We lease home robots to older people who live alone, and we run and repair the fleet ourselves, so every breakdown is our bill. I'd like you to design our next one: a robot on wheels with a head that can show a face, a screen people can touch, and two arms with hands that tidy up, fetch and carry. We'll build about 200 a year. The build cost should stay under €30,000 each.

It works in ordinary flats. It has to get through a doorway with 700 mm clear, turn round on the spot, and cross bevelled door sills 15 mm high. Keep it under 1.6 m tall and 80 kg, so that it isn't frightening and two of us can get it into a van. It should drive at 0.7 m/s when empty; slower with a load is fine. It must carry 3 kg in each hand, hold cups and jars up to 75 mm across, and work at any height from a coffee table (400 mm) to a shelf at 1.4 m. At all those heights the fingertips should reach 400 mm past the front of the base. With both hands full and stretched out it must not tip over on a level floor.

Our docks and chargers are 48 V. Plan on 110 W average draw and 8 hours on a charge. If the power dies or someone hits the stop button, neither the robot nor what it's holding may come down on anybody. We'll certify to ISO 13482, so keep that in mind from the start. My technicians work in the customer's living room with hand tools, and they need to get at the battery, fuses and power electronics there without taking the robot apart.

---

**Reaching out without falling over**

The brief pulls two ways: long reach past a small base, and no tipping. I start with the arm. From shoulder to elbow I take 305 mm, then 172 mm to the wrist's pitch axis, 42 mm to its yaw axis and about 150 mm to the fingertips: 670 mm in all. No fixed shoulder height serves both a 400 mm table and a 1.4 m shelf at full reach, so the shoulders must move up and down.

One way is a folding leg. With two 300 mm links and 380 mm of travel, the knee ends up 280 mm out of line. The moving upper body weighs about 27 kg, plus 6 kg of load, so the knee holds 33 × 9.81 × 0.28 = 91 Nm all day. A vertical lift needs only 33 × 9.81 = 324 N and keeps the weight over the base. I choose the lift: one column, with the torso sliding on it like a sleeve. The shoulders travel from 729 to 1,109 mm.

Where does the column stand? The bumper's front is 236 mm ahead of the base's middle. With the column in the middle, an arm reaching down to 400 mm has √(670² − 329²) = 584 mm of horizontal reach, of which 348 mm lies past the bumper. That misses the target. I move the column 110 mm forward and get 458 mm there, 478 mm at the shelf and 544 mm at shoulder height.

The price is balance. The front casters stand 173 mm ahead of the middle, or 163 mm when they swivel inward. The pieces add up to about 71 kg, with the centre of mass 21 mm ahead of the middle. That gives 71 × 9.81 × 0.142 = 99 Nm against tipping with the arms tucked. A 3 kg load at full stretch lies 566 mm beyond the casters and takes 17 Nm, and the arm itself takes about as much again. Two loaded arms leave about 31 Nm.

So weight goes low and to the back. The battery (280 × 104 × 124 mm) sits at the rear, over a 280 × 80 × 30 mm steel bar. That bar weighs 5.3 kg and gives 17 of the 31 Nm. The chassis is 8 mm laser-cut steel, with windows cut ahead of the bar, where steel helps least. The controller works out the centre of mass from the joints and limits the speed: 0.8 m/s tucked and empty, 0.5 with one load, 0.3 with two. Both arms go fully out with full loads only at rest.

**Six wheels and a sill**

Two driven wheels turn the robot on the spot with two motors. Mecanum wheels would need four motors, and their small rollers suit sills badly. I use 140 mm hub motors with four 50 mm casters. On a rigid frame, a sill under the casters would lift the drive wheels off the floor. Each drive wheel therefore shares a milled aluminium rocker with the caster behind it, without springs. On a 15 mm sill the rocker tilts 7.1° over its 121 mm, and the base tilts 2.5° the other way: 9.6° of the 12.5° available. Free rockers would let the base rear backward, so a solenoid bolt shoots under each rocker's nose whenever the wheels are braked.

**The lift**

A 16 mm ball screw of 10 mm lead is driven by a 200 W servo through a 2:1 belt. The servo's 0.64 Nm gives 1.28 Nm at the screw, about 720 N at 90% efficiency; I rate the lift at 500 N. The screw can be driven backward by the torso's weight, so it has a 1.2 Nm brake of its own, against 324 × 0.01 / 2π = 0.52 Nm. With that brake on, the torso doesn't hang on the belt. Two size 15 rails lie in grooves milled into an extruded aluminium mast, and a separate extruded cover hides the works. The torso's hem has a sensing edge that stops the lift, and at its lowest it stays 25 mm above the deck's collar, so no finger is caught.

**Arms that hold three kilos**

Each arm has seven axes. Stretched level, the shoulder carries 3 × 9.81 × 0.619 = 18 Nm of load and about 18 Nm of arm. The elbow carries about 13 Nm, the wrist's pitch about 5 Nm.

| Module | Motor and gear | Rated / peak | Needed |
|---|---|---|---|
| Shoulder, 2 axes | 0.45 Nm, 120:1 | 34 / 60 Nm | 36 Nm |
| Arm twist, elbow | 0.25 Nm, 100:1 | 14 / 30 Nm | 13 to 14 Nm |
| Forearm twist, wrist | 0.08 Nm, 100:1 | 5 / 11 Nm | 5 Nm or less |

Wrist pitch gains a little from its 24:28 belt: 5.8 Nm.

Geared servos with cables outside would be cheaper to buy, but cables that snag are repairs we pay for. I use hollow strain wave joints with the cable through the middle. Fourteen joints come from three sizes, and each is built and tested aside, then bolted in as a unit; that serves both the cost aim and the technicians. Housings are turned aluminium, shafts turned and ground stainless steel. Shoulder roll and elbow are forks: the module drives one cheek and a ball bearing carries the other. The links between modules are milled from aluminium plate, since at 200 robots a year castings would not repay their tools.

In each hand one gearmotor closes thumb and three fingers through a crank and steel links. A motor for each finger would multiply the cost for no task in the brief. I estimate 43 N at the tips; 3 kg then needs a friction of 29.4 / (2 × 43) = 0.34, which silicone pads should give.

**Skins, at two hundred a year**

Large covers are PC-ABS, moulded in simple tools: 3 mm walls on torso and base, mostly 2 mm on the limbs. Where I can, one tool makes several pieces; the upper arm's four halves are all alike. Palms, fingers, neck, ears and most trim are sintered nylon and need no tool. White arm covers pull off on pegs in rubber bushes, so a scuffed one is changed in place.

**Dead batteries and stop buttons**

The 48 V, 24 Ah pack feeds a fused power board. The stop button has two channels to a safety controller, which opens two contactors in series. Wheels, lift, shoulders, elbows and grippers then brake. A shoulder brake holds 0.6 × 120 = 72 Nm. That brake is 44 mm across and doesn't fit the wrist's 40 mm module bodies, so their driver boards short the motors instead. The head weighs about 0.7 kg, at most 25 mm out of line with its tilt axis, and would nod with 0.17 Nm. A disc spring under the tilt screw's head presses that joint together with 140 N. I estimate its friction at 140 × (0.2 × 5.9 + 0.15 × 4.5) / 1,000 = 0.26 Nm, which holds the head and leaves the 1.5 Nm servo ample torque to turn it. A release unit with its own cell frees the brakes when the battery is flat.

Four cables climb to the torso in an energy chain. In each arm, short cables then run from joint to joint, clamped so that the twist stays away from the plugs.

**Putting it together**

Joint modules are built aside. The chassis gets its wheels, battery and electronics, followed by mast, rails and carriage. The skirt closes the base, and deck and column cover slide down over the mast. Torso frame, shells and head follow, then the arms. For service, the torso is raised and the deck pulled free with its six ball studs and pushed up the column, which uncovers battery, board and fuses.

**Against the brief**

- Doorway: met. With the arms straight down or bent forward, it is 548 mm wide over the elbow covers.
- Height: met, 1.43 m.
- Face and touch screen: met, with a 6 inch display in the head and a 10.1 inch touch display in the chest.
- Mass: met by the sum of the pieces, about 71 kg. My own budget was 62 kg, and that is missed.
- Speed: met, 650°/s on a 70 mm radius is 0.79 m/s.
- Turning on the spot: met, by driving the two wheels against each other.
- Sills: the geometry fits; to be tested. Square edges are harder: 10 mm needs a run-up, and 19 mm needs a ramp.
- Reach: met, 458 mm at the worst height, and 418 mm once the front casters and the bumper have moved. The floor is out of reach: even straight down, the arm would end 59 mm above it.
- 3 kg in each hand: partly met. At full stretch the shoulder is 2 Nm over its continuous rating, so it can only make short moves there, and long holds go on the brake. At the brief's 400 mm, which is 566 mm from the shoulder once the bumper has moved forward, it takes 36 × 566 / 670 = 30 Nm. It can hold that without the brake, but the wrists' new brakes will add to it. Arm twist, elbow and forearm twist have next to nothing to spare. If those brakes take the first two past 14 Nm or the third past 5 Nm, they need stronger modules.
- Cups and jars: met, the hand opens to 85 mm. Grip force to be tested.
- Tipping: met on a level floor at rest, with 31 Nm left. A slope of about 4° uses that up, and so does a push of 31 / 1.109 = 28 N at shoulder height. The steel bar has room to grow only forward, where it helps less. So the front casters and the bumper must move 40 mm forward, which adds 77 × 9.81 × 0.04 = 30 Nm with both loads and makes it 61 / 1.109 = 55 N; push tests must show whether that is enough for someone leaning on the robot. Chassis, skirt and deck must be drawn longer in front for it.
- 48 V supply: open. Filling 13 cells in series takes 13 × 4.2 = 54.6 V, and the buyer has yet to say whether the docks and chargers give that. If not, they or the pack must change.
- Running time: met at the planned draw. A 20 Ah pack that had lost a tenth of its capacity would give only 20 × 46.8 × 0.9 / 110 = 7.7 hours. So the pack has 91 cells of 18 × 65 mm and 3.5 Ah, in 13 groups of seven: 24 Ah at 46.8 V. That gives 24 × 46.8 / 110 = 10.2 hours when new, and 8.2 after losing a fifth. In four layers of 4 × 6 the cells take about 76 × 114 × 270 mm, so the 280 × 104 × 124 mm case holds them and the protection board. The cells weigh 91 × 0.048 = 4.4 kg, case, board and leads about 1.1 kg, but the balance counts on 7.2 kg. So the pack must be ordered with a 270 × 110 × 7 mm steel plate beside the cells, insulated from them: its 1.6 kg gives 1.6 × 9.81 × 0.316 = 5 of the 31 Nm against tipping.
- Loss of power: missed at the wrists. Arms, lift, grip and head hold, but a loaded wrist or forearm twist gives way at an estimated 15°/s. All six wrist-size modules need a hollow power-off brake of more than 5 / 100 = 0.05 Nm. The wrist-size modules get longer by it, so forearm and wrist must grow, and the loads from wrist to shoulder must then be worked out again.
- ISO 13482: not shown. It takes a risk assessment, and proof that the stop, the speed limits and the guard against tipping are as reliable as the standard asks.
- Access in the home: met for battery, board and fuses while the lift works. Missed if it fails with the torso down: the technicians must then free its brakes and push up 27 kg first, and a seized screw stops even that. So the deck must be split at the column, for its halves to draw out under the torso. As drawn, it stays captive on the column. While it is up, a webbing strap from the technicians' kit, buckled round the column under the deck's collar, keeps it there: pulled to 20 N, it bears 2π × 20 × 0.2 = 25 N, and the deck weighs 8 N.
- Breakdowns: not shown. The life of twisting cables, belts and reducers must be worked out, then proved in endurance runs.
- Cost: not costed, so the €30,000 isn't shown; every piece and the assembly hours must be priced. Three joint sizes, shared tools, untooled nylon parts and one motor per hand serve it.

**Sagging wrists, a 28 N push and a captive deck**

The model that follows has neither the wrists' brakes, nor the front casters' new place, nor the split deck yet. All three hold up its release.

design.py (build123d, millimetres) builds the pieces and their assembly, and ends with product, the parts list, where each made piece names the folder of its shop programs. Its other words: bodies: what moves as one, the first standing still; joins: how the copies of a body hold; joints: a tree, each at 0 in the pose drawn; stops: copies that meet at the end of a range; loops: pins that close a linkage; couples: gears, screws, belts and cables; rolls: how it runs on the floor; cables: drawn only; order: each copy with the way it comes from, and how far; show: about six seconds of the product at work; along: threaded on before the wire is fixed; yearly: how many are made in a year; spec: the ratings, loads, sizes and flows of such a product; drives: what moves each axis; tools: tool points with their payload. Part 1 of 7:

FILE: design.py
"""Wheeled home humanoid: differential base, lift column, two seven-axis arms with grippers, display head."""

import math
from collections import defaultdict
from functools import cache
from typing import NamedTuple

from build123d import *


# ---------------------------------------------------------------- sizes
ARM_BACK, ARM_OUT, ARM_TWIST, ELBOW_BEND, FOREARM_TWIST, WRIST_BACK = 13, 8.5, 5, 41, 6, 2
COLUMN_Y = -110  # the column stands ahead of the base's middle
SHOULDER_X, SHOULDER_Z = 213, 1109
TWIST_Z, ELBOW_Y, ELBOW_Z = -161, -16, -305  # from the shoulder
FOREARM_SEAM, PITCH_Z, YAW_Z = -55, -172, -42  # the first two from the elbow, the last from the pitch axis
TILT_Y, TILT_Z = -25, 1320
LIFT = 380

# Covers
WALL, PANEL, DRAFT, SEAM = 2, 3, 1, 0.5  # limb shells, large panels, degrees, gap between covers
PEG, PEG_SEAT, PEG_PLAY = 3, 4.5, 0.3  # pegs of the white covers: pushed into rubber bushes, or bonded on thumb and fingers
BUSH_L, BUSH_D, BUSH_LIP = 5, 7, 1  # a bush stops on its flange, and the peg swells it behind the wall
BOSS, BOSS_PILOT = 6.5, 2.3  # for 2.9 thread-forming screws
RIB, RIB_T, TONGUE = 3.5, 1.2, 3  # ribs within the shells, and how far their ends reach into the other half

# Base
BASE_HALF, BASE_END, BASE_R, BASE_PART = 250, 225, 110, 22
SKIRT_Z, DECK_Z, BUMPER_TOP, BUMPER_END, BUMPER_R, LIP = 33, 182, 71, -118, 8, 19
SLOT_Z, SLOT_H, SLOT_BACK, SLOT_FLAT, SLOT_END = 135, 22, -160, 95, -55
ARCH_Y, ARCH_Z, ARCH_MID = 63, 80, 89
EYE_D, EYE_PITCH, EYE_HIGH, EYE_LOW, EYE_DEPTH = 18, 38, 162, 103, 5
DIMPLE_X, SCALLOP_X = 87, 110
LIDAR_Y, LIDAR_D = -190, 44
# z, half width, front, rear, corner radius, and how far the inside lies below and within
DECK_ROWS = [(DECK_Z, 249.5, -225, 225, 110, 0, 1), (193, 247, -223, 222, 109, 0.2, 1), (203, 240, -219, 215, 106, 0.6, 0.8), (210, 226, -215, 200, 100, 0.9, 0.7),
             (214, 196, -212.5, 160, 88, 1, 0.8), (216, 160, -211, 85, 70, 1, 0.8), (218, 126, -210, 14, 48, 1, 0.8), (223, 111, -208, -6, 36, 0.7, 0.8),
             (229, 104, -205, -14, 29, 0.3, 1), (235, 100.5, -202.5, -17.5, 25.5, 0, 1)]  # the collar ends 25 below the lowered torso, so that no finger is caught
DECK_STUDS, DECK_GROMMET = [(side * x, y) for side in (1, -1) for x, y in ((237, -32), (237, 76), (90, 212))], 8  # the deck lifts along the column, to reach battery, board and fuses
SKIRT_SCREWS = [(-70, 50), (70, 50)]
BUMPER_GAP, BUMPER_TRAVEL, BUMPER_GUIDES, GUIDE_D, SWITCH_HALF, SWITCH_LEAD = 8, 4, [(-100, 50), (100, 50)], 4, 225, (-40, 50)  # the bumper floats on a foam switch, and slides on two shoulder screws
SKIRT_POSTS, POST_D, POST_L = [(side * 237, BASE_PART + end * 76) for side in (1, -1) for end in (1, -1)], 8, 107.1  # they carry each half's flanks, and the deck, on the chassis
DECK_RIB_XS, DECK_RIB_YS, DECK_RIB_Z, PANEL_RIB = (60, 165), (60, 135), 200, 1.6
REAR_EYES, DOCK_EYE = [(-85, 125), (85, 125)], (0, 100)

# Column, from its own axis
COLUMN_W, COLUMN_D, COLUMN_R, COLUMN_WALL, COLUMN_Z, COLUMN_TOP = 194, 178, 22, 2.5, 222, 682
GROOVE_W, GROOVE_Z, GROOVE_TOP, GROOVE_DEPTH, GROOVE_RAMP = 58, 382, 668, 3.5, 30  # no finger fits under the hem, and the lower end runs out in a ramp
FLANK_SCREW_Y, FLANK_SCREW_ZS, FLANK_STANDOFF = 62, (253, 452), 20

# Torso, from the column's axis: z, half width, depth in front, depth behind, corner radius
HEM_Z, TORSO_TOP, TORSO_HALF, BELLY, CROWN_R, CROWN_FALL = 646, 1228, 120, 112, 62, 18
EDGE_H, EDGE_GAP = 6, 1  # the lowest part of the hem is a sensing edge, which runs so close to the column
TORSO_ROWS = [(HEM_Z, 103.5, 94.5, 94.5, 26), (672, 111.5, 102.5, 110, 35), (705, 118, 109.5, 129, 43), (750, TORSO_HALF, BELLY, 136, 45),
              (862, TORSO_HALF, BELLY, 136, 45), (876, TORSO_HALF, 113, 136, 45), (897, TORSO_HALF, 118, 136, 43), (916, TORSO_HALF, 120.5, 136, 41), (935, TORSO_HALF, 121, 136, 40)]
CHEST_W, CHEST_Z, CHEST_Y, CHEST_R, CHEST_EDGE = 226, 897, -140, 52, 21
CHEST_BLEND = [(126, -4, 0.35), (122, 0.5, 0.6), (118, 7, 0.85), (113, 19, 0.9), (106, 36, 0.9), (96, 52, 0.8)]  # the chest runs out into the belly: depth in front, how far below the chest, and how far the inside lies behind
GLASS_W, GLASS_H, GLASS_R, GLASS_Z, GLASS_T = 167, 268, 22, 1058, 1.5
GLASS_BED, GLASS_LAP = 1, 5  # foam under the glass and room round it; the ledge that it lies on
STRIP_W, STRIP_H, STRIP_Z = 72, 264, 889
RING_D, RING_X, RING_NECK, RING_FLARE = 98, 128.5, 47, 3
POD_W, POD_H, POD_Y, POD_Z, POD_DOWN, POD_SCREW_X, POD_SCREW_Z = 140, 35, -132, 806, 40, 61, 826
POD_WINDOW, POD_LENS_X, POD_LENS_D = (104, 17), 25, 10
SCOOP_DEPTH, SCOOP_Z, SCOOP_TOP, SCOOP_RAMP = 4, 792, 849.5, 12  # the pod stands in a dent, which runs out below it
CHEST_SCREWS = [(side * 68, z) for side in (1, -1) for z in (740, 858)] + [(side * 92, 1147) for side in (1, -1)]
BACK_SCREWS = [(side * 64, z) for side in (1, -1) for z in (770, 1112)]
STOP_Z, VENT_Z, VENT_PITCH, FAN_W, FAN_SPACER = 1030, 960, 9, 50, 18  # stop button, outlet and speakers in the back
RELEASE_X = 45  # the brakes' release buttons: the arms' beside the stop button, the lift's and the wheels' beside the power button
INLET_W, COLLAR_GAP = 80, 0.5  # the computer's fan draws through slots in a collar, which ends just short of it
FELT_W, FELT_H = 120, 8  # a felt at the hem of each half runs on the column
TORSO_RIBS = {-1: ((741, 1034), 40), 1: ((747, 1042), 48)}  # of each half: heights on the flanks, and place under the top
CHEST_PANEL, FACE_PANEL = (143, 229), (143, 82)  # the bodies of a 10.1 and a 6 inch display

# Head: y, half width, half height, height of the middle
HEAD_PART, HEAD_WALL, HEAD_FULL, FACE_Y, FACE_Z, FACE_W, FACE_H = -25, 2.5, 3.5, -90, 1333, 204, 152
HEAD_FRONT = [(HEAD_PART, 112, 90, 1339), (-50, 111.2, 88.7, 1338.3), (-70, 110, 86.1, 1336.4), (-83, 108.4, 83, 1334.5), (FACE_Y, 105, 79, FACE_Z)]
HEAD_REAR = [(HEAD_PART, 112, 90, 1339), (0, 110.5, 88.5, 1339), (25, 105, 83, 1340), (45, 92, 72, 1340), (57, 74, 56, 1340), (62, 52, 38, 1340)]
EAR_D, EAR_Z, EAR_X, EAR_ROOT = 94, 1344, 120, 101
FACE_CAMERA, FACE_GAP = (73, 1383), 0.5
NECK_W, NECK_D, NECK_Z, NECK_TOP = 96, 58, 1229.5, 1262
FACE_SCREWS = [(side * 30, z) for side in (1, -1) for z in (1275, 1392)]
HEAD_SCREWS = [(side * x, z) for side in (1, -1) for x, z in ((83, 1287), (71, 1396))]

# Shoulder, from the roll axis; x points outward
SHOULDER_R, SHOULDER_HALF, SHOULDER_EDGE, ROOT_X, ROOT_T = 56, 42, 11, -83, 14
TAB_END, TAB_HIGH, TAB_RISE, SHOULDER_VENTS = -60, 24, 1.5, (-52, -30, -8)  # the raised tab beside the ring; three slots on top
SHOULDER_PEGS = (50.6, 50)  # radius and angle of the two pegs that keep the halves shut
# Upper arm and elbow fork, from the shoulder
ARM_HALF, ARM_DEPTH, ARM_R, ARM_TOP, ARM_BED, BED_R, COVER_R, COVER_H = 45, 48, 24, -61, 51, 44, 41.5, 7.5
CAP_Z, CAP_R = -187, 40
FORK_GAP, FORK_TOP, FORK_HALF, FORK_R, FORK_UP, FORK_LOW, FORK_COVER_R = 44, -247, 54.5, 44, -214, -321, 39
ARM_NOTCH_R, FORK_NOTCH_R, FORK_TIE_Z, FORK_TIE_L = 12, 6, -220, 90  # under the cap, a standoff ties the fork's halves together
ARM_RIBS = [(1, -72), (1, -122), (-1, -78), (-1, -116)]  # flank and height
# Forearm, from the elbow
BARREL_R, BARREL_HALF, BARREL_EDGE, NECK_R = 49, 42, 15.5, 40  # the head of the forearm's cover turns round the barrel's neck
FOREARM_HALF, FOREARM_SECTION, FOREARM_BED, FOREARM_END, WRIST_NOTCH = 41, {-1: (32, 25.5), 1: (37, 30)}, 39, -139, -125  # depth and corner radius of each half
FOREARM_DEPTH = FOREARM_SECTION[1][0]
SHIN_R, SHIN_UP, SHIN_LOW, SHIN_CREST, SHIN_T, SHIN_RIM = 30.5, -72.5, -144, 43.2, 2.5, 1.5  # the forearm's long white cover
SHIN_ROWS = [(-40, SHIN_CREST), (-67, SHIN_CREST), (-95, 58), (-130, 90), (-180, 130)]  # height, and radius across it; between the fork's cheeks it is round about the forearm's axis
CHEEK_GAP, CHEEK_HALF, CHEEK_R, CHEEK_UP, CHEEK_LOW, CHEEK_COVER_R, CHEEK_SEAM = 33, 48, 32, -103, -169, 29, -163
WRIST_R, WRIST_HALF, WRIST_WALL, YAW_R = 30, 32, 1.5, 28.2
YAW_FRONT, YAW_BACK = -11.2, 44  # the yaw joint lies so far back that the palm's neck passes the long cover's tip
# Hand, from the yaw axis; x points to the back of the hand
PALM_FRONT, PALM_REAR, TAB_R, PALM_SHOULDER = 43, 54, 26, -14
# z; the flanks; the front and the ends of its flat; the rear and the ends of its flat; where the back of the hand is highest, and how full the front is
PALM_ROWS = [(28, -28, 28, -25.5, -6, 6, 49, -8, 8, 0, 0.75), (19, -27, 27, -19.5, -8, 8, 52.5, -13, 13, -1.5, 0.75), (11, -26.2, 26.2, -17, -8, 9, PALM_REAR, -16, 16, -3, 0.72),
             (4, -25.8, 25.8, -19.5, -4, 9, PALM_REAR, -17, 17, -5, 0.62), (-2, -25.8, 25.8, -28.3, 0, 9, PALM_REAR, -17, 17, -6, 0.5), (-9, -25.8, 26.6, -41, 0, 12, PALM_REAR, -16, 18, -5, 0.48),
             (-18, -26.5, 31.5, -PALM_FRONT, -10, 23, PALM_REAR, -14, 21, -2, 0.55), (-30, -28, 37.5, -PALM_FRONT, -15, 29, PALM_REAR, -12, 29, 2, 0.68),
             (-43, -28.5, 39.5, -PALM_FRONT, -15, 32, PALM_REAR, -11, 31, 2, 0.72), (-55, -21.5, 39.5, -PALM_FRONT, -7, 32, PALM_REAR, -2, 29, 2, 0.75),
             (-70, -6.5, 38, -PALM_FRONT, 7, 30, 53.5, 11, 24, 0, 0.8), (-80, 4.5, 35.5, -PALM_FRONT, 13, 28, 45, 16, 25, -2, 0.85),
             (-86, 11.5, 31.5, -42.5, 16, 26, 38, 17, 25, -3, 0.85), (-89.5, 18, 24, -40, 20, 22, 34, 20, 22, -3, 0.85)]
THUMB_PIN, THUMB_ANGLE, THUMB_L, THUMB_Y, THUMB_W, THUMB_ROOT, THUMB_LUG = (-31, -27), 233, 82, -30.5, 20, 8, (6, 9)  # its forked root holds a lug of the palm, of this radius and width
THUMB_BACK, THUMB_EDGE = [(-3, 6), (3, -12, 12), (40, -15.5, 120), (THUMB_L, -8.5, 8), (THUMB_L, 6)], 7
THUMB_FACE, THUMB_SEAM, THUMB_PADS, THUMB_PEGS = -2, -7.5, (29, 64), (17, 46)  # the pads lie on the first, the white back on the second
KNUCKLE, FINGER_ANGLE, FINGER_L, TIP_BEND, FINGER_PITCH, FINGER_W, FINGER_Y = (21, -82), 240, 60, 32, 23, 21.5, -5
FINGER_PLATE, FINGER_PAD_AT, TIP_PAD_AT, TIP_FORM = (10, 61, 22), (28, 1), (20, 1.5), [(10, 1, 8.5), (27.5, 0.5, 6.3)]  # the common back: from, to, corner radius; then along the finger and toward its back
PAD_R, PORE = 7, 2.8  # every edge of a pad is so round; its pores are honeycomb cells
PALM_PLATE = [(6, -9), (20, -15), (29, -35), (31, -57), (27, -72), (19, -76), (7, -68), (-8, -52), (-15, -37), (-9, -18)]
PALM_PEGS = [(4, -26), (21, -70)]
PALM_GROOVE, KNUCKLE_POCKET = (-63, -58, 35.8), (-84, -72, 5)  # across the back of the hand; one oval behind each finger
PALM_DIMPLES = ((-5, 0, -68.5), [(-22, 0), (-2, 0), (18, 0)])  # in the palm's inner face, by the knuckles
# Gripper drive: one crank pulls thumb and fingers together
GRIP_MOTOR, CRANK_R, CRANK_ANGLE, LINK_T, SLIT = (12, -52), 11, 165, 2, 2.5
LEVER, LEVER_ANGLE, THUMB_ARM, THUMB_LEVER_ANGLE, LINK_BOW = 11, 55, 13, 30, 1.6  # the fingers' lever stays nearly square to its link, which is bowed round the shaft
KNUCKLE_PIN, LEVER_PIN, EYE_W, LUG_R = 5, 4, 13, 6.5  # a lug of the palm carries the knuckle pin on each side of each finger's eye
TENDON_ROOT, TENDON_END, FINGER_BACK = (-6.5, 5.5), (56.5, -5.5), 12.5  # along the finger and toward its back
GRIP_RANGE, KEY_D, KEY_L, KEY_PITCH, PIN_GRIP = (-24, 38.4), 3.5, 10, 12, 0.05  # from 85 open until the tip pads lie on each other
GRIP_D, GRIP_SHAFT, GRIP_FLAT, GRIP_PCD, JOURNAL, JOURNAL_SEAT = 26, 6, 2.5, 21, 5, 7  # 26 mm planetary gearhead; its shaft's end runs in a bush in the palm
GRIP_GEAR_L, GRIP_MOTOR_D, GRIP_MOTOR_L, GRIP_BRAKE_L = 36, 32, 17, 14  # three stages; a flat motor with its encoder; a brake as wide as the gearhead
GRIP_DRIVER, GRIP_DRIVER_AT = (22, 18, 5), (5, -26)  # it is cooled by the hand plate
CRANK_T, CRANK_HUB, CRANK_EYE = 5, 6.5, 4.03  # a headed 4 mm pin is bonded into the eye
HAND_SCREWS, HAND_PLATE_T, BULKHEAD_Y, CRANK_Y, LINKS_END = [(-8, -41), (27, -36), (18, -72)], 5, -19, -21.7, -33.3


class Frame(NamedTuple):
    """What joint modules of one motor frame share. Depths count back from the output face."""
    name: str
    body: float  # motor housing
    stator: float
    rotor: float
    pilot: float  # spigot on the output
    shaft: float
    race: float  # outside of the rotor bearings
    tube: float
    tie: float  # screws through board and end shield
    tie_l: int
    ring: float  # depth of the output bearing, ...
    gear: float  # ... of the reducer
    end: float  # ... of the housing
    board: float  # ... and of the board
    bearing: str
    lead: float  # hole in the end shield for the sleeve of the motor's three leads
    lead_r: float
    race_w: float  # width of the rotor bearings, ...
    race_z: float  # ... and depth of the front one
    stack_z: float  # depth of the stator's iron
    heads: float  # the windings stand so far out of each end of it
    cord: float  # the cable through the tube


class Module(NamedTuple):
    """A hollow-shaft strain wave joint."""
    name: str
    frame: Frame
    d: float
    bolts: float  # bolt circle to the link that carries it
    bolt: float
    out_d: float
    out_bolts: float
    out_bolt: float
    count: int
    gear_d: float
    stack: float
    ratio: int
    rated: float  # at most 0.7 of the motor's torque times the ratio, and at most what the reducer bears
    peak: float
    speed: float


ARM_FRAME = Frame("Arm", 58, 48, 29, 26, 15, 24, 10, 2.5, 30, 11, 21, 47, 67.5, "6802", 4.5, 20.75, 5, 22, 28, 3.5, 4)
WRIST_FRAME = Frame("Wrist", 40, 30, 18, 16, 12, 18, 8, 2, 20, 7, 15, 35, 45, "6701", 3, 13, 4, 14.5, 22, 3, 3)
LARGE = Module("Shoulder", ARM_FRAME, 90, 82, 4, 66, 48, 4, 6, 51, 16, 120, 34, 60, 120)  # flat unit size 20: it bears 34 on average and 60 at peaks
MEDIUM = Module("Elbow", ARM_FRAME, 80, 73, 3, 57, 38, 4, 6, 43, 11, 100, 14, 30, 150)  # flat unit size 17: rated 16, and 37 at peaks
SMALL = Module("Wrist", WRIST_FRAME, 52, 46, 2.5, 31, 24, 2.5, 4, 28, 8, 100, 5, 11, 180)
FLANGE, RACE_W, SPIGOT, BOARD_T, SHAFT_FLAT, BRAKE_D, BRAKE_L, BRAKE_BOLTS, BRAKE_SUNK, BRAKE_LEADS = 5, 5, 1.5, 1.6, 0.4, 44, 8, 38, 3.8, (11.4, 17.8)
SENSOR_GAP, SOCKET_ROOM = 2.3, 10  # from the board to the encoder rings; half the width of the room for the cable's bow
HEAD_ROOM, HEAD_BORE, HEAD_INSET = 1, 28, 2  # in the arm's frame, housing and end shield are grooved round their bearings to leave the winding heads this room; the heads lie so far within the iron
BEND, CORES, SADDLE_W, SADDLE_ANGLE, TUBE_OFFSET = 3.1, 1.2, 6, 36, 1.4  # least radius of a cable that only twists, in diameters; its loose cores at a plug; the saddle that grips its jacket
SEAL_L, SEAL_GRIP, SLEEVE_WALL, RING_STEP = 3, 0.09, 0.3, 0.5  # seal and bush between rotor shaft and cable tube; the leads' sleeve; the tube's step for its encoder ring
SLIP, TIGHT, LEAD_IN = 0.04, 0.01, 0.4  # on diameter: a pilot's or bonded seat's play, a bearing seat's grip; the chamfer of a seat

# Arm frames
PLATE, GROOVE, CABLE_SLOT = 6, 1.5, 7
IDLER_D, IDLER_RACE, SCREW_RACE, NECK_RACE, AXLE_RACE, RACE_FLANGE = 17, 26, 32, 37, 21, (23, 1.1)  # ball bearings 6803, 3201, 6805 and F6801
GROMMET, MAST_GROMMET = 16, 12
ROOT_SCREWS = [(y, side * z) for side in (1, -1) for y, z in ((-13, 20), (-13, 32), (34, 12))]
DOWEL, DOWEL_DEPTH = 2.5, 5.5  # two dowels each hold a module's ring and its idler on one axis
ROOT_DOWELS = [(y, side * z) for side in (1, -1) for y, z in ((-13, 26), (34, 5))]
ROOT_COVER_X, ARM_PLATE_R, ARM_TIE_X, FORK_TIE_Y, FORK_PLATE_Z, FORK_PLATE_R = -76, 37, 26, 18, -196, 39
ARM_SHELL_SCREWS, ARM_PEGS, CAP_PEGS, FORK_PEGS = [(-20, -100), (20, -100)], [(x, z) for x in (-33, 33) for z in (0, -148)], [(-24, -175), (24, -175), (0, -208)], [(side * y, z) for side in (1, -1) for y, z in ((24, -212), (20, -338))]
FORK_POCKETS = [[(-32, -278), (-9, -278), (8, -249), (-32, -249)], [(9, -331), (32, -331), (32, -239), (9, -279)], [(-14, -354), (14, -354), (14, -335), (-14, -335)]]
BRIDGE_Z, ELBOW_EARS, ELBOW_COVER_SCREWS = -39.5, [(-41, 14.5), (41, 14.5)], [(-22, 0), (22, 0)]
BRIDGE_SCREWS, BRIDGE_DOWELS = ([(x, side * y) for x, y in spots for side in (1, -1)] for spots in (((15, 19.5), (-34, 8)), ((15, 11), (-34, 14.5))))
TEETH, BELT_PITCH, BELT_W, BELT_SPAN, BELT_SHIFT, PULLEY_X = (24, 28), 5, 10, 57.4, 1, 38.3  # HTD 245-5M belt; the module slides in slots to tension it
FOREARM_SCREWS, SHIN_PEGS, CHEEK_PEGS = [(-6, -64.5), (6, -64.5)], [(0, -84), (0, -134)], [(0, -87), (0, -143)]
FOREARM_TIE, FOREARM_BOLT_Y, TONGUE_HALF, AXLE_D, AXLE_BORE, AXLE_PIN_X, AXLE_WINDOW_X = (-26, -118), 6.5, 12.5, 14, 8, 12, -23
CROSS_HALF, CROSS_FRONT, CROSS_STEP, CROSS_RING, CROSS_SCREW = 17, -9, 11, 11, (0, 12)

# Lift, from the column's axis
CHASSIS_Z, CHASSIS_T, FOOT_TOP, MAST_HALF, MAST_FRONT, MAST_TOP, MAST_WALL = 65, 8, 93, COLUMN_W / 2 - COLUMN_WALL - FLANK_STANDOFF, 48, 680, 4
MAST_PORTS, FOOT_BOLTS, COLUMN_SCREWS = [(side * x, y) for side in (1, -1) for x, y in ((66, 78), (43, 57))], [(-50, -30), (50, -30)], [(side * 25, z) for side in (1, -1) for z in (262, 620)]
RAIL_X, RAIL_Y, RAIL_Z, RAIL_HOLES, BLOCK_ZS = 64, 46, 120, [160 + 60 * k for k in range(9)], (540, 646)  # size 15 profile rails
BLOCK_W, BLOCK_L, BLOCK_H, BLOCK_PITCH = 34, 61, 28, 26
RAIL_W, RAIL_PAD, RAIL_SEAT = 15, 20, 1.2  # each lies in a groove that is milled into a pad on the mast
LIFT_DOWEL, MAST_DOWELS, SPINE_DOWELS = 4, [(-RAIL_X, 52), (RAIL_X, 52)], [(0, 560), (0, 660)]
SPINE_HALF, SPINE_FRONT, SPINE_REAR, SPINE_Z, BEAM_Z = 35, -42, 10, 486, 1070
SPINE_PORTS, SPINE_SCREWS = [(side * 28, y) for side in (1, -1) for y in (-35, 3)], [(side * 15, z) for side in (1, -1) for z in (560, 660)]
SCREW_Y, SCREW_LEAD, MOTOR_Y, LIFT_TEETH, LIFT_BELT_Z = -17.5, 10, 119.5, (36, 18), 46  # HTD 410-5M belt
MOTOR_PCD, MOTOR_FLANGE, MOTOR_SHIFT, GUARD_HALF, GUARD_SCREWS = 70, 8, 1.25, 35, [(-42, 30), (42, 30)]  # 60 mm servo flange; it shifts in its holes to tension the belt
SCREW_KEY, MOTOR_KEY = (12, 4, 25, LIFT_BELT_Z + 1), (14, 5, 20, LIFT_BELT_Z + 2)  # DIN 6885 A: shaft, width, length, lower end
LIFT_BRAKE_D, LIFT_BRAKE_L, LIFT_BRAKE_PCD = 56, 9.5, 48  # on the screw itself, so that the torso does not hang on the belt
SWITCH_ZS, SWITCH_SCREW_X, SWITCH_GAP = (144, 673), 5, 1.5  # each senses the carriage 4 before the buffer
BUFFER_X, MAST_GROMMETS = (29, 44), [(-18, 160), (-18, 650)]  # the upper switch's lead runs inside the mast
# An energy chain stands between mast and carriage. Its four cables of 4.5 bend at 8.4 diameters, and are gripped in both its ends.
CHAIN_R, CHAIN_Y, CHAIN_BOW_Z, CHAIN_OUTSIDE, CHAIN_INSIDE, CHAIN_END, CHAIN_ZS = 38, 33, 580, (15, 27), (10.5, 20), 25, (135, 545)
TRUNK_D, TRUNK_PITCH, TRUNK_TURN, CLEAT_Y, CLEAT_ZS = 4.5, 4.6, (12, 525), -23, (620, 1020)  # they turn under the carriage and climb the spine's flank
TRUNK_YS, TRUNK_Z = [CHAIN_Y + k * TRUNK_PITCH for k in (1.5, 0.5, -0.5, -1.5)], 104  # supplies, data, the arms' 48 V, and the stop circuits; they come in under the rails
# Torso frame and neck
SIDE_X, FRAME_Y, CROWN_Z, SHEET = 96, 93, 1160, 3
FRAME_TIES, SHEET_SCREWS = [(side * y, z) for side in (1, -1) for y, z in ((42, BEAM_Z + 4.5), (30, CROWN_Z + 4))], [(side * 100, z) for side in (1, -1) for z in (1085, 1135)]
COMPUTER, COMPUTER_Z, CONTROLLER_Z, CONTROLLER_SCREW_X, SPEAKER_X = (110, 110, 28), 835, 1000, 40, 56
TERMINALS_X, TERMINALS_Y, TERMINAL_SCREW_X = -10, 42, 30
TILT_PIN, TILT_SEAT = 8, 10
SERVO_R, SERVO_L, SERVO_BORE, SERVO_NOSE, SERVO_BOLTS, HORN_BOLTS, HUB_BOLTS, HUB_TOP, YOKE_X, BRACKET_Y = 27, 36, 8, 5.5, 48, 13.5, 25.5, 1270, 37, -75
# Running gear and electrics in the base
# Each drive wheel shares a rocker with the rear caster behind it, and no spring tilts the base. All six wheels stay down over a sill of 19 that is bevelled 1 in 2; a square edge of 10 takes a run at 0.3 m/s.
WHEEL_X, WHEEL_R, WHEEL_W, SWING_X, SWING_T, PIVOT, SWING = 140, 70, 28, 170, 20, (60, 46), (-12.5, 7)  # the hub motor lies inboard of its rocker, the pivot outboard
HUB_R, HUB_GAP, WELL_YS = 54, 4, (-53, 102)  # the motor's case beside the tyre; the wheel's well in the chassis
NOSE_Y, TAIL_Y, ROCKER_TOP, TAIL_TOP, CASTER_ROOM, BAY_X, AXLE_NUT = -46, 178, 100, 110, 32, 214, 5
BOLT, BOLT_AT, BOLT_D, BOLT_THROW, BOLT_PLAY = (46, 30, 20), (215, -33), 10, 12, 0.5  # whenever the wheels are braked, a bolt shoots under each rocker's nose, and keeps the base from rearing
BOLT_NOTCH, BOLT_NOTCH_R = 2, 12  # a notch in the nose lets the bolt in when the tyre is squashed or worn, or stands in a dip of the floor
PIVOT_D, PIVOT_L, PIVOT_SEAT, PIVOT_BUSH, PIVOT_FLANGE, END_PLAY = 10, 30, 4, 12, 1, 0.3
WEIGHT, WEIGHT_Y, WEIGHT_SCREW_X = (280, 80, 30), 162, 90  # with the battery, it balances the loaded arms
CASTERS, CASTER_R, CASTER_TRAIL = [(side * x, y) for side in (1, -1) for x, y in ((179, -173), (180, 143))], 25, 10
BATTERY, BATTERY_Y, BATTERY_SCREWS = (280, 104, 124), 153, [(side * 151, y) for side in (1, -1) for y in (115, 191)]
POWER_BOARD, POWER_AT, DRIVER_AT, DRIVER_SCREW_Y = (116, 72), (78, 40), (-78, 40), 44  # both lie lengthwise, between the lift servo and a wheel
UNIT_Y, UNIT_L, UNIT_SCREWS = -92, 76, [(0, -33), (0, 33)]  # the small units bridge the two windows beside the mast
CONTACTOR_XS, FUSE_X, SAFETY_X, RELEASE_UNIT_X, CHOPPER_X = (128, 168), 204, -110, -150, -190
CHASSIS_WINDOWS, LIP_XS = [(84, 226, -119, -79), (86, 158, -188, -134), (32, 76, -190, -158), (44, 106, 4, 76), (-32, 32, 54, 120)], (55, 115)
POWER_PLUGS = {"battery": (-40, 28), "contactor": (-22.5, 28), "wheels": (-3.5, 28), "lift": (13, 28), "arms": (39, 28),
               "torso": (-37, -30), "lidar": (-20, -30), "front": (-7, -30), "limits": (6, -30), "rear": (19, -30), "button": (30, -30), "safety": (41, -30)}
CHASSIS_HALF, CHASSIS_R, CLIFF_R, CLIFF_ANGLES = 242, 98, 91, {-1: -60, 1: 52}  # a cliff sensor looks down past each corner, beyond and outside its caster
CONTACTS, BUTTON_Z = [(-30, 100), (30, 100)], 150
POWER_HOLES = [(x, y) for x in (-53, 53) for y in (-31, 31)]

# ---------------------------------------------------------------- sketching and drilling
FRONT, REAR, SIDE, UNDER = Plane.XZ, Plane(origin=(0, 0, 0), x_dir=(-1, 0, 0), z_dir=(0, 1, 0)), Plane.YZ, Plane.XY.rotated((0, 180, 0))
INNER = Plane(origin=(0, 0, 0), x_dir=(0, -1, 0), z_dir=(-1, 0, 0))
ON, BELOW = (Align.CENTER, Align.CENTER, Align.MIN), (Align.CENTER, Align.CENTER, Align.MAX)
LEAN, LEAST_DRAFT = math.tan(math.radians(DRAFT)), 0.55
SLIGHT = math.tan(math.radians(LEAST_DRAFT))
# Metric screws: pitch, tap drill, clearance hole, counterbore
METRIC = {2: (0.4, 1.6, 2.4, 4.4), 2.5: (0.45, 2.05, 2.9, 5.2), 3: (0.5, 2.5, 3.4, 6.2), 4: (0.7, 3.3, 4.5, 7.5), 5: (0.8, 4.2, 5.5, 9.5), 6: (1, 5, 6.6, 11), 8: (1.25, 6.8, 9, 14), 10: (1.5, 8.5, 11, 18)}


def polar(r, angle, centre=(0, 0)):
    return (centre[0] + r * math.cos(math.radians(angle)), centre[1] + r * math.sin(math.radians(angle)))


def around(d, count, start=0, centre=(0, 0)):
    """Spots on a bolt circle."""
    return [polar(d / 2, start + 360 * k / count, centre) for k in range(count)]


def pairs(*spots):
    """Each spot, and its twin across the middle."""
    return [(side * u, v) for u, v in spots for side in (1, -1)]


def shifted(spots, by):
    return [(u + by[0], v + by[1]) for u, v in spots]


def outline(corners, plane=Plane.XY):
    """A face through corners (u, v) or (u, v, radius)."""
    points, runs = [Vector(c[0], c[1]) for c in corners], []
    for k, corner in enumerate(corners):
        p, r = points[k], corner[2] if len(corner) > 2 else 0
        a, b = (points[k - 1] - p).normalized(), (points[(k + 1) % len(points)] - p).normalized()
        half = math.acos(max(-1, min(1, a.dot(b)))) / 2
        runs.append([p + a * (r / math.tan(half)), p + (a + b).normalized() * (r / math.sin(half) - r), p + b * (r / math.tan(half))] if r else [p])
    edges = []
    for run, after in zip(runs, runs[1:] + runs[:1]):
        edges += [Edge.make_three_point_arc(*run)] if len(run) == 3 else []
        edges += [Edge.make_line(run[-1], after[0])] if (run[-1] - after[0]).length > 1e-6 else []
    face = Face(Wire(edges))
    return plane * (face if face.normal_at().Z > 0 else -face)


def panel(u0, u1, v0, v1, r=0, plane=Plane.XY):
    """A rectangle between those limits, with round corners."""
    return outline([(u0, v0, r), (u1, v0, r), (u1, v1, r), (u0, v1, r)], plane)


def hull(circles, plane=Plane.XY):
    """The outline of a band round circles (u, v, radius), listed anticlockwise."""
    touch = []
    for (u0, v0, r0), (u1, v1, r1) in zip(circles, circles[1:] + circles[:1]):
        touch.append(math.degrees(math.atan2(v1 - v0, u1 - u0) - math.acos((r0 - r1) / math.hypot(u1 - u0, v1 - v0))))
    edges = []
    for k, (u, v, r) in enumerate(circles):
        start, sweep, (u1, v1, r1) = touch[k - 1], (touch[k] - touch[k - 1]) % 360, circles[(k + 1) % len(circles)]
        edges += [Edge.make_three_point_arc(*(polar(r, start + sweep * f, (u, v)) for f in (0, 0.5, 1))), Edge.make_line(polar(r, touch[k], (u, v)), polar(r1, touch[k], (u1, v1)))]
    return plane * Face(Wire(edges))


def slot(v0, v1, r, plane=Plane.XY, u=0):
    """An upright oblong with its centres at v0 and v1."""
    return hull([(u, v0, r), (u, v1, r)], plane)


def disc(r, plane=Plane.XY, centre=(0, 0)):
    return plane * Pos(*centre) * Face(Wire.make_circle(r))


def turned(profile):
    """The half section of a round piece, from (radius, z) corners, to be revolved about Z."""
    return outline(profile, Plane.XZ)


def holes(plane, spots, d, depth=400):
    """Holes down from the plane."""
    with Locations([plane * Pos(*spot) for spot in spots]):
        Cylinder(d / 2, depth, align=BELOW, mode=Mode.SUBTRACT)


def seated(plane, spots, d, depth=400):
    """Bores that fit something, each with its lead-in."""
    holes(plane, spots, d, depth)
    with Locations([plane * Pos(*spot) for spot in spots]):
        Cone(d / 2, d / 2 + LEAD_IN, LEAD_IN, align=BELOW, mode=Mode.SUBTRACT)


def tapped(plane, spots, size, depth=None):
    """Threads; a blind one is drilled three pitches deeper."""
    holes(plane, spots, size, depth or 400)
    if depth:
        holes(plane, spots, METRIC[size][1], depth + 3 * METRIC[size][0])


def cleared(plane, spots, size, sunk=0, depth=400):
    """Clearance holes, counterbored so deep."""
    holes(plane, spots, METRIC[size][2], depth)
    if sunk:
        holes(plane, spots, METRIC[size][3], sunk)


def countersunk(plane, spots, size, depth=400, head=None):
    """Clearance holes for ISO 10642 heads, or for a head so wide."""
    r = head / 2 if head else 1.12 * size
    cleared(plane, spots, size, depth=depth)
    with Locations([plane * Pos(*spot) for spot in spots]):
        Cone(size / 2, r, r - size / 2, align=BELOW, mode=Mode.SUBTRACT)


def posts(plane, spots, d, length, taper=LEAST_DRAFT):
    """Drafted posts that end on the plane, d across there, and reach back from it."""
    return Compound([Solid.make_cone(d / 2 + length * math.tan(math.radians(taper)), d / 2, length, Plane(plane.location * Pos(*spot, -length))) for spot in spots])


def pilots(plane, spots, depth):
    """Drafted holes for thread-forming screws, down from the plane."""
    with Locations([plane * Pos(*spot) for spot in spots]):
        Cone(BOSS_PILOT / 2 + 0.05 - SLIGHT * depth, BOSS_PILOT / 2 + 0.05, depth, align=BELOW, mode=Mode.SUBTRACT)


def eased(rows, step):
    """Rows at even steps on curves that pass through the given ones and never overshoot them."""
    gaps = [math.hypot(b[0] - a[0], max(abs(v - u) for u, v in zip(a[1:4], b[1:4]))) for a, b in zip(rows, rows[1:])]
    rates = [[(v - u) / h for u, v in zip(a, b)] for a, b, h in zip(rows, rows[1:], gaps)]
    slopes = [rates[0], *([2 * p * q / (p + q) if p * q > 0 else 0 for p, q in zip(a, b)] for a, b in zip(rates, rates[1:])), rates[-1]]
    out, count = [], round(sum(gaps) / step) + 1
    for i in range(count):
        s, k = i * sum(gaps) / (count - 1), 0
        while k < len(gaps) - 1 and s > gaps[k]:
            s, k = s - gaps[k], k + 1
        t, h = s / gaps[k], gaps[k]
        out.append([(1 + 2 * t) * (1 - t) ** 2 * a + t * (1 - t) ** 2 * h * p + t * t * (3 - 2 * t) * b + t * t * (t - 1) * h * q for a, b, p, q in zip(rows[k], rows[k + 1], slopes[k], slopes[k + 1])])
    return out


def half_section(half, depth, r, z=0, lean=LEAN):
    """The front half of a limb's section, its flanks drafted from the parting at y = 0."""
    return outline([(half, 0), (-half, 0), (lean * depth - half, -depth, r), (half - lean * depth, -depth, r)], Plane.XY.offset(z))


def squircle(half_w, half_h, plane, centre=(0, 0)):
    """A full, soft rectangle."""
    reach = lambda a: (abs(math.cos(a) / half_w) ** HEAD_FULL + abs(math.sin(a) / half_h) ** HEAD_FULL) ** (-1 / HEAD_FULL)
    angles = [math.atan2(half_h * math.sin(a), half_w * math.cos(a)) for a in (math.pi * (k / 16 - 0.5) for k in range(32))]
    return plane * Face(Wire([Edge.make_spline([Vector(*polar(reach(a), math.degrees(a), centre)) for a in angles], periodic=True, parameters=list(range(33)))]))


def cushion(v0, v1, r, height, edge, crown, t=0, plane=Plane.XY, lean=2 * LEAN):
    """An oblong pad on the plane, with a crowned top and a round edge; with t, the room within a wall so thick, which is coned and has its edges chamfered, a large one in three steps."""
    r, height, edge = r - t, height - t, max(edge - t, 0.6)
    rim = (r - lean * (height - crown), height - crown)
    with BuildSketch(Plane.XZ.offset(-v0)) as section:
        with BuildLine():
            Polyline((0, height), (0, 0), (r, 0), rim)
            TangentArc((0, height), rim, tangent=(1, 0)) if crown and not t else Line((0, height), rim)
        make_face()
        corner = section.vertices().sort_by_distance(rim)[0]
        if t and edge > 6:
            chamfer(corner, 0.6 * edge)
            chamfer(section.vertices().sort_by_distance(rim)[:2], 0.22 * edge)
        else:
            (chamfer if t else fillet)(corner, edge)
    half = section.sketch.face()
    if v0 == v1:
        return plane * Solid.revolve(half, 360, Axis((0, v0, 0), (0, 0, 1)))
    nose = Solid.revolve(half, 180, Axis((0, v0, 0), (0, 0, -1)))
    flank = Solid.extrude(half, (0, v1 - v0, 0))
    about = Axis((0, (v0 + v1) / 2, 0), (0, 0, 1))
    return plane * nose.fuse(flank, flank.rotate(about, 180), nose.rotate(about, 180)).clean()


def brick(x0, x1, y0, y1, z0, z1):
    return Solid.make_box(x1 - x0, y1 - y0, z1 - z0, Plane((x0, y0, z0)))


def rod(r, plane, length, centre=(0, 0)):
    return Solid.extrude(disc(r, plane, centre), plane.z_dir * length)


def prism(face, length):
    return Solid.extrude(face, face.normal_at() * length)


def across(face, y0, y1):
    """A face drawn on FRONT, made solid from y0 to y1."""
    return Solid.extrude(Pos(0, y0) * face, (0, y1 - y0, 0))


def rounded(face, width, edge, keep):
    """A face drawn on FRONT, made so wide and rounded along both flanks; only what lies between the two heights is kept."""
    with BuildPart() as body:
        add(across(face, -width / 2, width / 2))
        fillet(body.edges().filter_by(lambda e: abs(e.center().Y) > 1 and e.bounding_box().min.Z < keep[1] and e.bounding_box().max.Z > keep[0]), edge)
    return body.part & brick(-99, 99, -50, 50, *keep)


def seam_rib(form, x, z, angle, depth):
    """A drafted rib within a front half, on the wall whose inside is at (x, z) and faces outward at that angle. Its end passes the parting and keys the other half."""
    place, lean = Pos(x, 0, z) * Rot(0, -angle, 0), SLIGHT * depth
    rib = Solid.make_loft([panel(-RIB - 2 * grow, PANEL, -RIB_T / 2 - grow, RIB_T / 2 + grow, 0, FRONT.offset(y)).outer_wire() for y, grow in ((0, 0), (depth, lean))], True)
    return [(place * rib) & form, place * brick(-RIB, -0.3, 0, TONGUE, -RIB_T / 2, RIB_T / 2)]


# ---------------------------------------------------------------- the skin: each form is the outside (t = 0) or the room within a wall of t
def seam_z(y):
    """Height of the band's top, which falls from the parting toward both ends."""
    return DECK_Z - SEAM + SLIGHT * (BASE_END + BASE_PART - abs(y - BASE_PART))


def below_seam(rise=0):
    return prism(outline([(-300, 0), (300, 0), *((y, seam_z(y) + rise) for y in (300, BASE_PART, -300))], SIDE.offset(-300)), 600)


@cache
def skirt_form(end, t=0):
    """The front (end = -1) or rear half of the base's band."""
    z = SKIRT_Z - bool(t)
    form = Pos(0, BASE_PART) * Rot(0, 0, 90 + 90 * end) * prism(half_section(BASE_HALF - t, BASE_END - end * BASE_PART - t, BASE_R - t, z, SLIGHT), DECK_Z) & below_seam(-t)
    if end > 0:
        return form
    run = (SLOT_END - SLOT_BACK) / (BASE_HALF - SLOT_FLAT)
    back = [(side * x, y + t * 1.1, r) for side in (1, -1) for x, y, r in [(SLOT_FLAT, SLOT_BACK, 60), (BASE_HALF + 20, SLOT_END + 20 * run, 0), (BASE_HALF + 20, -260, 0)][::side]]
    wedge = [(y, SLOT_Z + way * (SLOT_H / 2 + t + SLIGHT * (-BASE_END - y))) for y, way in ((-260, -1), (0, -1), (0, 1), (-260, 1))]
    form -= prism(outline(back), 300) & prism(outline(wedge, SIDE.offset(-300)), 600)
    for plane in eye_planes():
        floor = hull([(side * EYE_PITCH / 2, 0, EYE_D / 2 + 0.5 + t * 0.45) for side in (-1, 1)], plane.offset(-t))
        mouth = hull([(side * EYE_PITCH / 2, 0, EYE_D / 2 + 0.5 + t * 0.45 + (8 + t) * (1.1 if plane.origin.X else 0.3)) for side in (-1, 1)], plane.offset(8))
        form -= Solid.make_loft([floor.outer_wire(), mouth.outer_wire()], True)
    return form


def eye_planes():
    """The floors of the three ultrasonic pockets: one above the slot, one in each front corner."""
    corner = (BASE_HALF - BASE_R - 1, BASE_R - BASE_END)
    x, y = polar(BASE_R - EYE_DEPTH, -45, corner)
    return [FRONT.offset(BASE_END - EYE_DEPTH + 1).shift_origin((0, EYE_DEPTH - 1 - BASE_END, EYE_HIGH)), *(Plane((side * x, y, EYE_LOW), (1, side, 0), (side, -1, 0)) for side in (1, -1))]


def rear_eye_planes():
    return [REAR.offset(BASE_END).shift_origin((x, BASE_END, z)) for x, z in REAR_EYES]


def arch(grow=0, x=0):
    """The wheel cover's outline on a flank."""
    return SIDE.offset(x) * Pos(BASE_PART, ARCH_MID) * Rot(0, 0, 90) * Face(Wire.make_ellipse(ARCH_Z + grow, ARCH_Y + grow))


@cache
def bumper_form(t=0):
    form, rise = Pos(0, BASE_PART) * prism(half_section(BASE_HALF + PANEL - t, BASE_END + BASE_PART + BUMPER_GAP + PANEL - t, BASE_R + PANEL - t, 0, SLIGHT), DECK_Z), SLIGHT * 150
    edges = [(BUMPER_END - 75 + run, z + way * rise * run / 150) for z, way in ((SKIRT_Z, -1), (BUMPER_TOP, 1)) for run in (75 * way, -75 * way)]
    return form & prism(outline(edges, SIDE.offset(-300)), 600)


@cache
def deck_form(t=0):
    rows = [(z - t * down, half - t * within, front + t * within, rear - t * within, r - t * within) for z, half, front, rear, r, down, within in DECK_ROWS]
    if t:
        rows = [(rows[0][0] - 1, *rows[0][1:]), *rows[1:-1], (rows[-1][0] + 0.5, *rows[-1][1:])]
    return Solid.make_loft([panel(-half, half, front, rear, r, Plane.XY.offset(z)).outer_wire() for z, half, front, rear, r in eased(rows, 11)])


def glass_outline(grow, depth=0):
    """The chest display's edge, so far behind its face."""
    return panel(-GLASS_W / 2 - grow, GLASS_W / 2 + grow, GLASS_Z - GLASS_H / 2 - grow, GLASS_Z + GLASS_H / 2 + grow, GLASS_R + grow, FRONT.offset(-CHEST_Y - depth))


def scoop(t=0):
    """The dent round the camera pod, grown by t."""
    rows = [(SCOOP_DEPTH + t, 0.3 * t), (-1, SCOOP_RAMP + 1.3 * t)]
    return Solid.make_loft([panel(-POD_W / 2 - 0.5 - grow / 4 - t / 2, POD_W / 2 + 0.5 + grow / 4 + t / 2, SCOOP_Z - grow, SCOOP_TOP + grow / 12 + t / 2, 16 + grow / 3, FRONT.offset(BELLY - depth)).outer_wire() for depth, grow in rows], True)

@cache
def torso_form(end, t=0):
    """The front (end = -1) or rear half of the torso, both with their show face toward -y."""
    rows = [(z, half - t, (front if end < 0 else rear) - t, r - t) for z, half, front, rear, r in TORSO_ROWS]
    stretches = [eased(rows[:4], 20), rows[3:5], eased(rows[4:], 11)] if end < 0 else [eased(rows[:4], 20)]
    solids = [Solid.make_loft([half_section(half, depth, r, z).outer_wire() for z, half, depth, r in run]) if len(run) > 2 else prism(half_section(*run[0][1:], run[0][0]), run[1][0] - run[0][0]) for run in stretches]
    z, half, depth, r = stretches[-1][-1]
    with BuildPart() as yoke:
        if end < 0:
            extrude(panel(-half, half, z - 2 * CROWN_R, TORSO_TOP - t, CROWN_R - t, FRONT), depth, taper=DRAFT)
        else:
            extrude(half_section(half, depth, 0, z - CROWN_R), TORSO_TOP - z + CROWN_R)
            split(bisect_by=Plane((0, 0, TORSO_TOP - t), z_dir=(0, -CROWN_FALL, TORSO_ROWS[-1][3])), keep=Keep.BOTTOM)
            fillet(yoke.faces().sort_by(Axis.Z)[-1].edges().filter_by(Axis.X, reverse=True), CROWN_R - t)
        fillet(yoke.faces().sort_by(Axis.Y)[0].edges(), r)
        split(bisect_by=Plane.XY.offset(z))
    form = solids[0].fuse(*solids[1:], yoke.part.solid(), glue=True)
    if end > 0:
        return form
    with BuildPart() as chest:
        extrude(panel(t - CHEST_W / 2, CHEST_W / 2 - t, CHEST_Z + t, TORSO_TOP - 1.5 - t, CHEST_R - t, FRONT.offset(60)), -CHEST_Y - 60 - t, taper=DRAFT)
        fillet(chest.faces().sort_by(Axis.Y)[0].edges(), CHEST_EDGE - t)
    half, r = CHEST_W / 2 - 4 - t, CHEST_R - 3 - t
    blend = Solid.make_loft([panel(-half - 0.1 * k, half + 0.1 * k, CHEST_Z - drop + t * (1 - back ** 2) ** 0.5, GLASS_Z + 10 + k, r + drop, FRONT.offset(depth - t * back)).outer_wire() for k, (depth, drop, back) in enumerate(CHEST_BLEND)])
    return form + (chest.part - prism(glass_outline(GLASS_BED + t, GLASS_T + GLASS_BED + t), 9)) + blend - scoop(t)


@cache
def head_form(end, t=0):
    """The face half (end = -1) or the back half of the head."""
    rows = HEAD_FRONT if end < 0 else HEAD_REAR
    tip = t + GLASS_T * bool(t) * (end < 0)
    rows = [(y - end * tip * (k / (len(rows) - 1)) ** 2, w - t, h - t, z) for k, (y, w, h, z) in enumerate(rows)]
    form = Solid.make_loft([squircle(w, h, FRONT.offset(-y), (0, z)).outer_wire() for y, w, h, z in eased(rows, 9)])
    return form if t or end > 0 else form - prism(squircle(FACE_W / 2 + FACE_GAP, FACE_H / 2 + FACE_GAP, FRONT.offset(-FACE_Y - GLASS_T), (0, FACE_Z)), 5)


@cache
def shoulder_form(t=0):
    """The front half of the left shoulder: a barrel that tapers into the yellow ring."""
    with BuildPart() as barrel:
        extrude(hull([(0, 0, SHOULDER_R - t), (-100, SHOULDER_R - 20, 20 - t), (-100, -20, 20 - t)], FRONT), SHOULDER_HALF - t, taper=DRAFT)
        fillet(barrel.faces().sort_by(Axis.Y)[0].edges(), SHOULDER_EDGE - t)
    root = ROOT_X - SEAM - bool(t)
    return barrel.part & Solid.make_cone(46 - 1.25 * t - 0.7 * bool(t), 46 - 1.25 * t - 0.7 * bool(t) + 0.7 * 150, 150, SIDE.offset(root))


@cache
def upper_arm_form(t=0):
    """Half of the upper arm, with the ear that lies over the shoulder."""
    low = TWIST_Z + SEAM - bool(t)
    body = prism(half_section(ARM_HALF - t, ARM_DEPTH - t, ARM_R - t, low), ARM_TOP + bool(t) - low)
    return (body + cushion(-200, 0, BED_R + 0.5, ARM_BED - 20, 3, 0, t, FRONT.offset(20), LEAN)) & brick(-99, 99, -99, 0, low, 99)


def upper_arm_gap():
    """The room between the ears, in which the shoulder swings."""
    return prism(outline([(5, ARM_TOP - 1), (5, 60), (-SHOULDER_HALF - 1, 60), (-SHOULDER_HALF - 1, ARM_TOP - 0.2, ARM_NOTCH_R)], SIDE.offset(-60)), 120)


def cheek_form(v0, v1, r, half, edge, t):
    """An oblong flank of a limb, drafted from the parting."""
    return cushion(v0, v1, r, half, edge, 0, t, SIDE, 0).rotate(Axis((half, 0, 0), (0, 0, 1)), -LEAST_DRAFT) & brick(0, 99, -99, 99, -400, 0)


@cache
def fork_form(t=0):
    """Half of the elbow fork: a neck, two oblong cheeks and the bed of the front cap."""
    top = TWIST_Z + bool(t)
    neck = Solid.make_loft([half_section(half - t, depth - t, ARM_R - t, z).outer_wire() for z, half, depth in ((top, ARM_HALF, ARM_DEPTH), (-232, 43, 41))], True)
    cheek = cheek_form(FORK_LOW, FORK_UP, FORK_R, FORK_HALF, 5, t)
    bed = cushion(CAP_Z, -140, CAP_R + 2.5, ARM_BED - 25, 3, 0, t, FRONT.offset(25), LEAN)
    ends = [(FORK_GAP - bool(t) * inset, FORK_TOP + t + rise, FRONT.offset(-y)) for inset, rise, y in ((1, 0.6, -60), (1.8, -0.6, 5))]
    notch = Solid.make_loft([panel(-half, half, -400, roof, 0 if t else FORK_NOTCH_R, plane).outer_wire() for half, roof, plane in ends], True)
    return ((neck + cheek + cheek.mirror(Plane.YZ) + bed) & brick(-99, 99, -99, 0, -400, top)) - notch


@cache
def elbow_form(t=0):
    """The half of the elbow barrel toward +x, with the round neck of the forearm."""
    low = FOREARM_SEAM - bool(t)
    neck = rod(NECK_R - t, Plane.XY.offset(low), -10 - low) & brick(0, 99, -99, 99, -99, 0)
    return cushion(0, 0, BARREL_R, BARREL_HALF, BARREL_EDGE, 0, t, SIDE, LEAN) + neck


@cache
def shin_form(t=0):
    """What lies so far under the face of the forearm's long cover."""
    def section(z, r):
        edge = -SHIN_CREST + r - math.sqrt((r - t) ** 2 - (SHIN_R + 3) ** 2)
        corners = [(SHIN_R + 3, edge, z), (SHIN_R + 3, 5, z), (-SHIN_R - 3, 5, z), (-SHIN_R - 3, edge, z)]
        return Wire([Edge.make_three_point_arc(corners[3], (0, t - SHIN_CREST, z), corners[0]), *(Edge.make_line(a, b) for a, b in zip(corners, corners[1:]))])

    return Solid.make_loft([section(z, 1 / bend) for z, bend in eased([(z, 1 / r) for z, r in SHIN_ROWS], 12)])


def shin_outline(grow, top=SHIN_UP):
    """The long cover's plan, drafted toward its face."""
    return Solid.make_loft([slot(SHIN_LOW, top, SHIN_R + grow + LEAN * (FOREARM_BED - depth), FRONT.offset(depth)).outer_wire() for depth in (15, 50)], True)


def shin_bed(t=0):
    """The long cover lies on this, which is flat along the middle."""
    return shin_form(SHIN_T + t) & brick(-99, 99, t - FOREARM_BED, 9, -300, 0)


@cache
def forearm_form(end, t=0):
    """The front (end = -1) or rear half of the forearm with its two cheeks; the front has the bed of the long cover."""
    top, low, (depth, r) = FOREARM_SEAM - SEAM + bool(t), FOREARM_END - 3, FOREARM_SECTION[end]
    cheek = cheek_form(CHEEK_LOW, CHEEK_UP, CHEEK_R, CHEEK_HALF, 3, t)
    form = prism(half_section(FOREARM_HALF - t, depth - t, r - t, low + t), top - low - t) + cheek + cheek.mirror(Plane.YZ)
    if end < 0:
        form += shin_bed(t) & shin_outline(SHIN_RIM - t, 0)
    return form & brick(-99, 99, -99, 0, -300, top)


def forearm_gap(end):
    """The room between the cheeks, in which the wrist swings."""
    if end > 0:
        return brick(-CHEEK_GAP, CHEEK_GAP, -60, 5, -260, WRIST_NOTCH)
    return brick(-CHEEK_GAP, CHEEK_GAP, -CHEEK_R - 1.5, 5, -260, FOREARM_END) + (brick(-CHEEK_GAP, CHEEK_GAP, -60, -CHEEK_R, -260, FOREARM_END) & shin_bed(WALL + 0.1))


@cache
def wrist_form(t=0):
    """The yellow cross: a barrel on the pitch axis over one on the yaw axis, with the arch in which the palm's neck turns."""
    soften, arch_r = chamfer if t else fillet, TAB_R + SEAM + t
    with BuildPart() as cross:
        extrude(hull([(0, 0, WRIST_R - t), (7, -5, WRIST_R - 3 - t)], SIDE), WRIST_HALF - t, both=True)
        soften(cross.edges().filter_by(lambda e: abs(e.center().X) > 1), 7 - 2 * t)
    below = YAW_CASE * Solid.revolve(turned([(0, -0.3 - t), (YAW_R - t, -0.3 - t), (YAW_R - t, YAW_FRONT - YAW_BACK + t), (0, YAW_FRONT - YAW_BACK + t)]), 360, Axis.Z)
    apex = YAW_Z + arch_r * math.sqrt(2)
    return cross.part - across(outline([(-50, apex - 50), (50, apex - 50), (0, apex, arch_r)], FRONT), -50, YAW_FRONT + t) + below


def palm_section(z, x0, x1, front, a, b, rear, c, d, belly, full):
    """Flat in front from a to b and behind from c to d, and bellied between. The thumb's flank is highest by the thumb, and falls away behind it."""
    def quarter(flat, flank, k):
        return Edge.make_bezier(flat, (flat[0] + k * (flank[0] - flat[0]), flat[1], z), (flank[0], flank[1] + k * (flat[1] - flank[1]), z), flank)

    inner, back = (x0, belly - 0.4 * (belly - front), z), (x1, belly, z)
    return Wire([Edge.make_line((a, front, z), (b, front, z)), quarter((b, front, z), back, full), quarter((d, rear, z), back, 0.7),
                 Edge.make_line((d, rear, z), (c, rear, z)), quarter((c, rear, z), inner, 0.55), quarter((a, front, z), inner, full)])
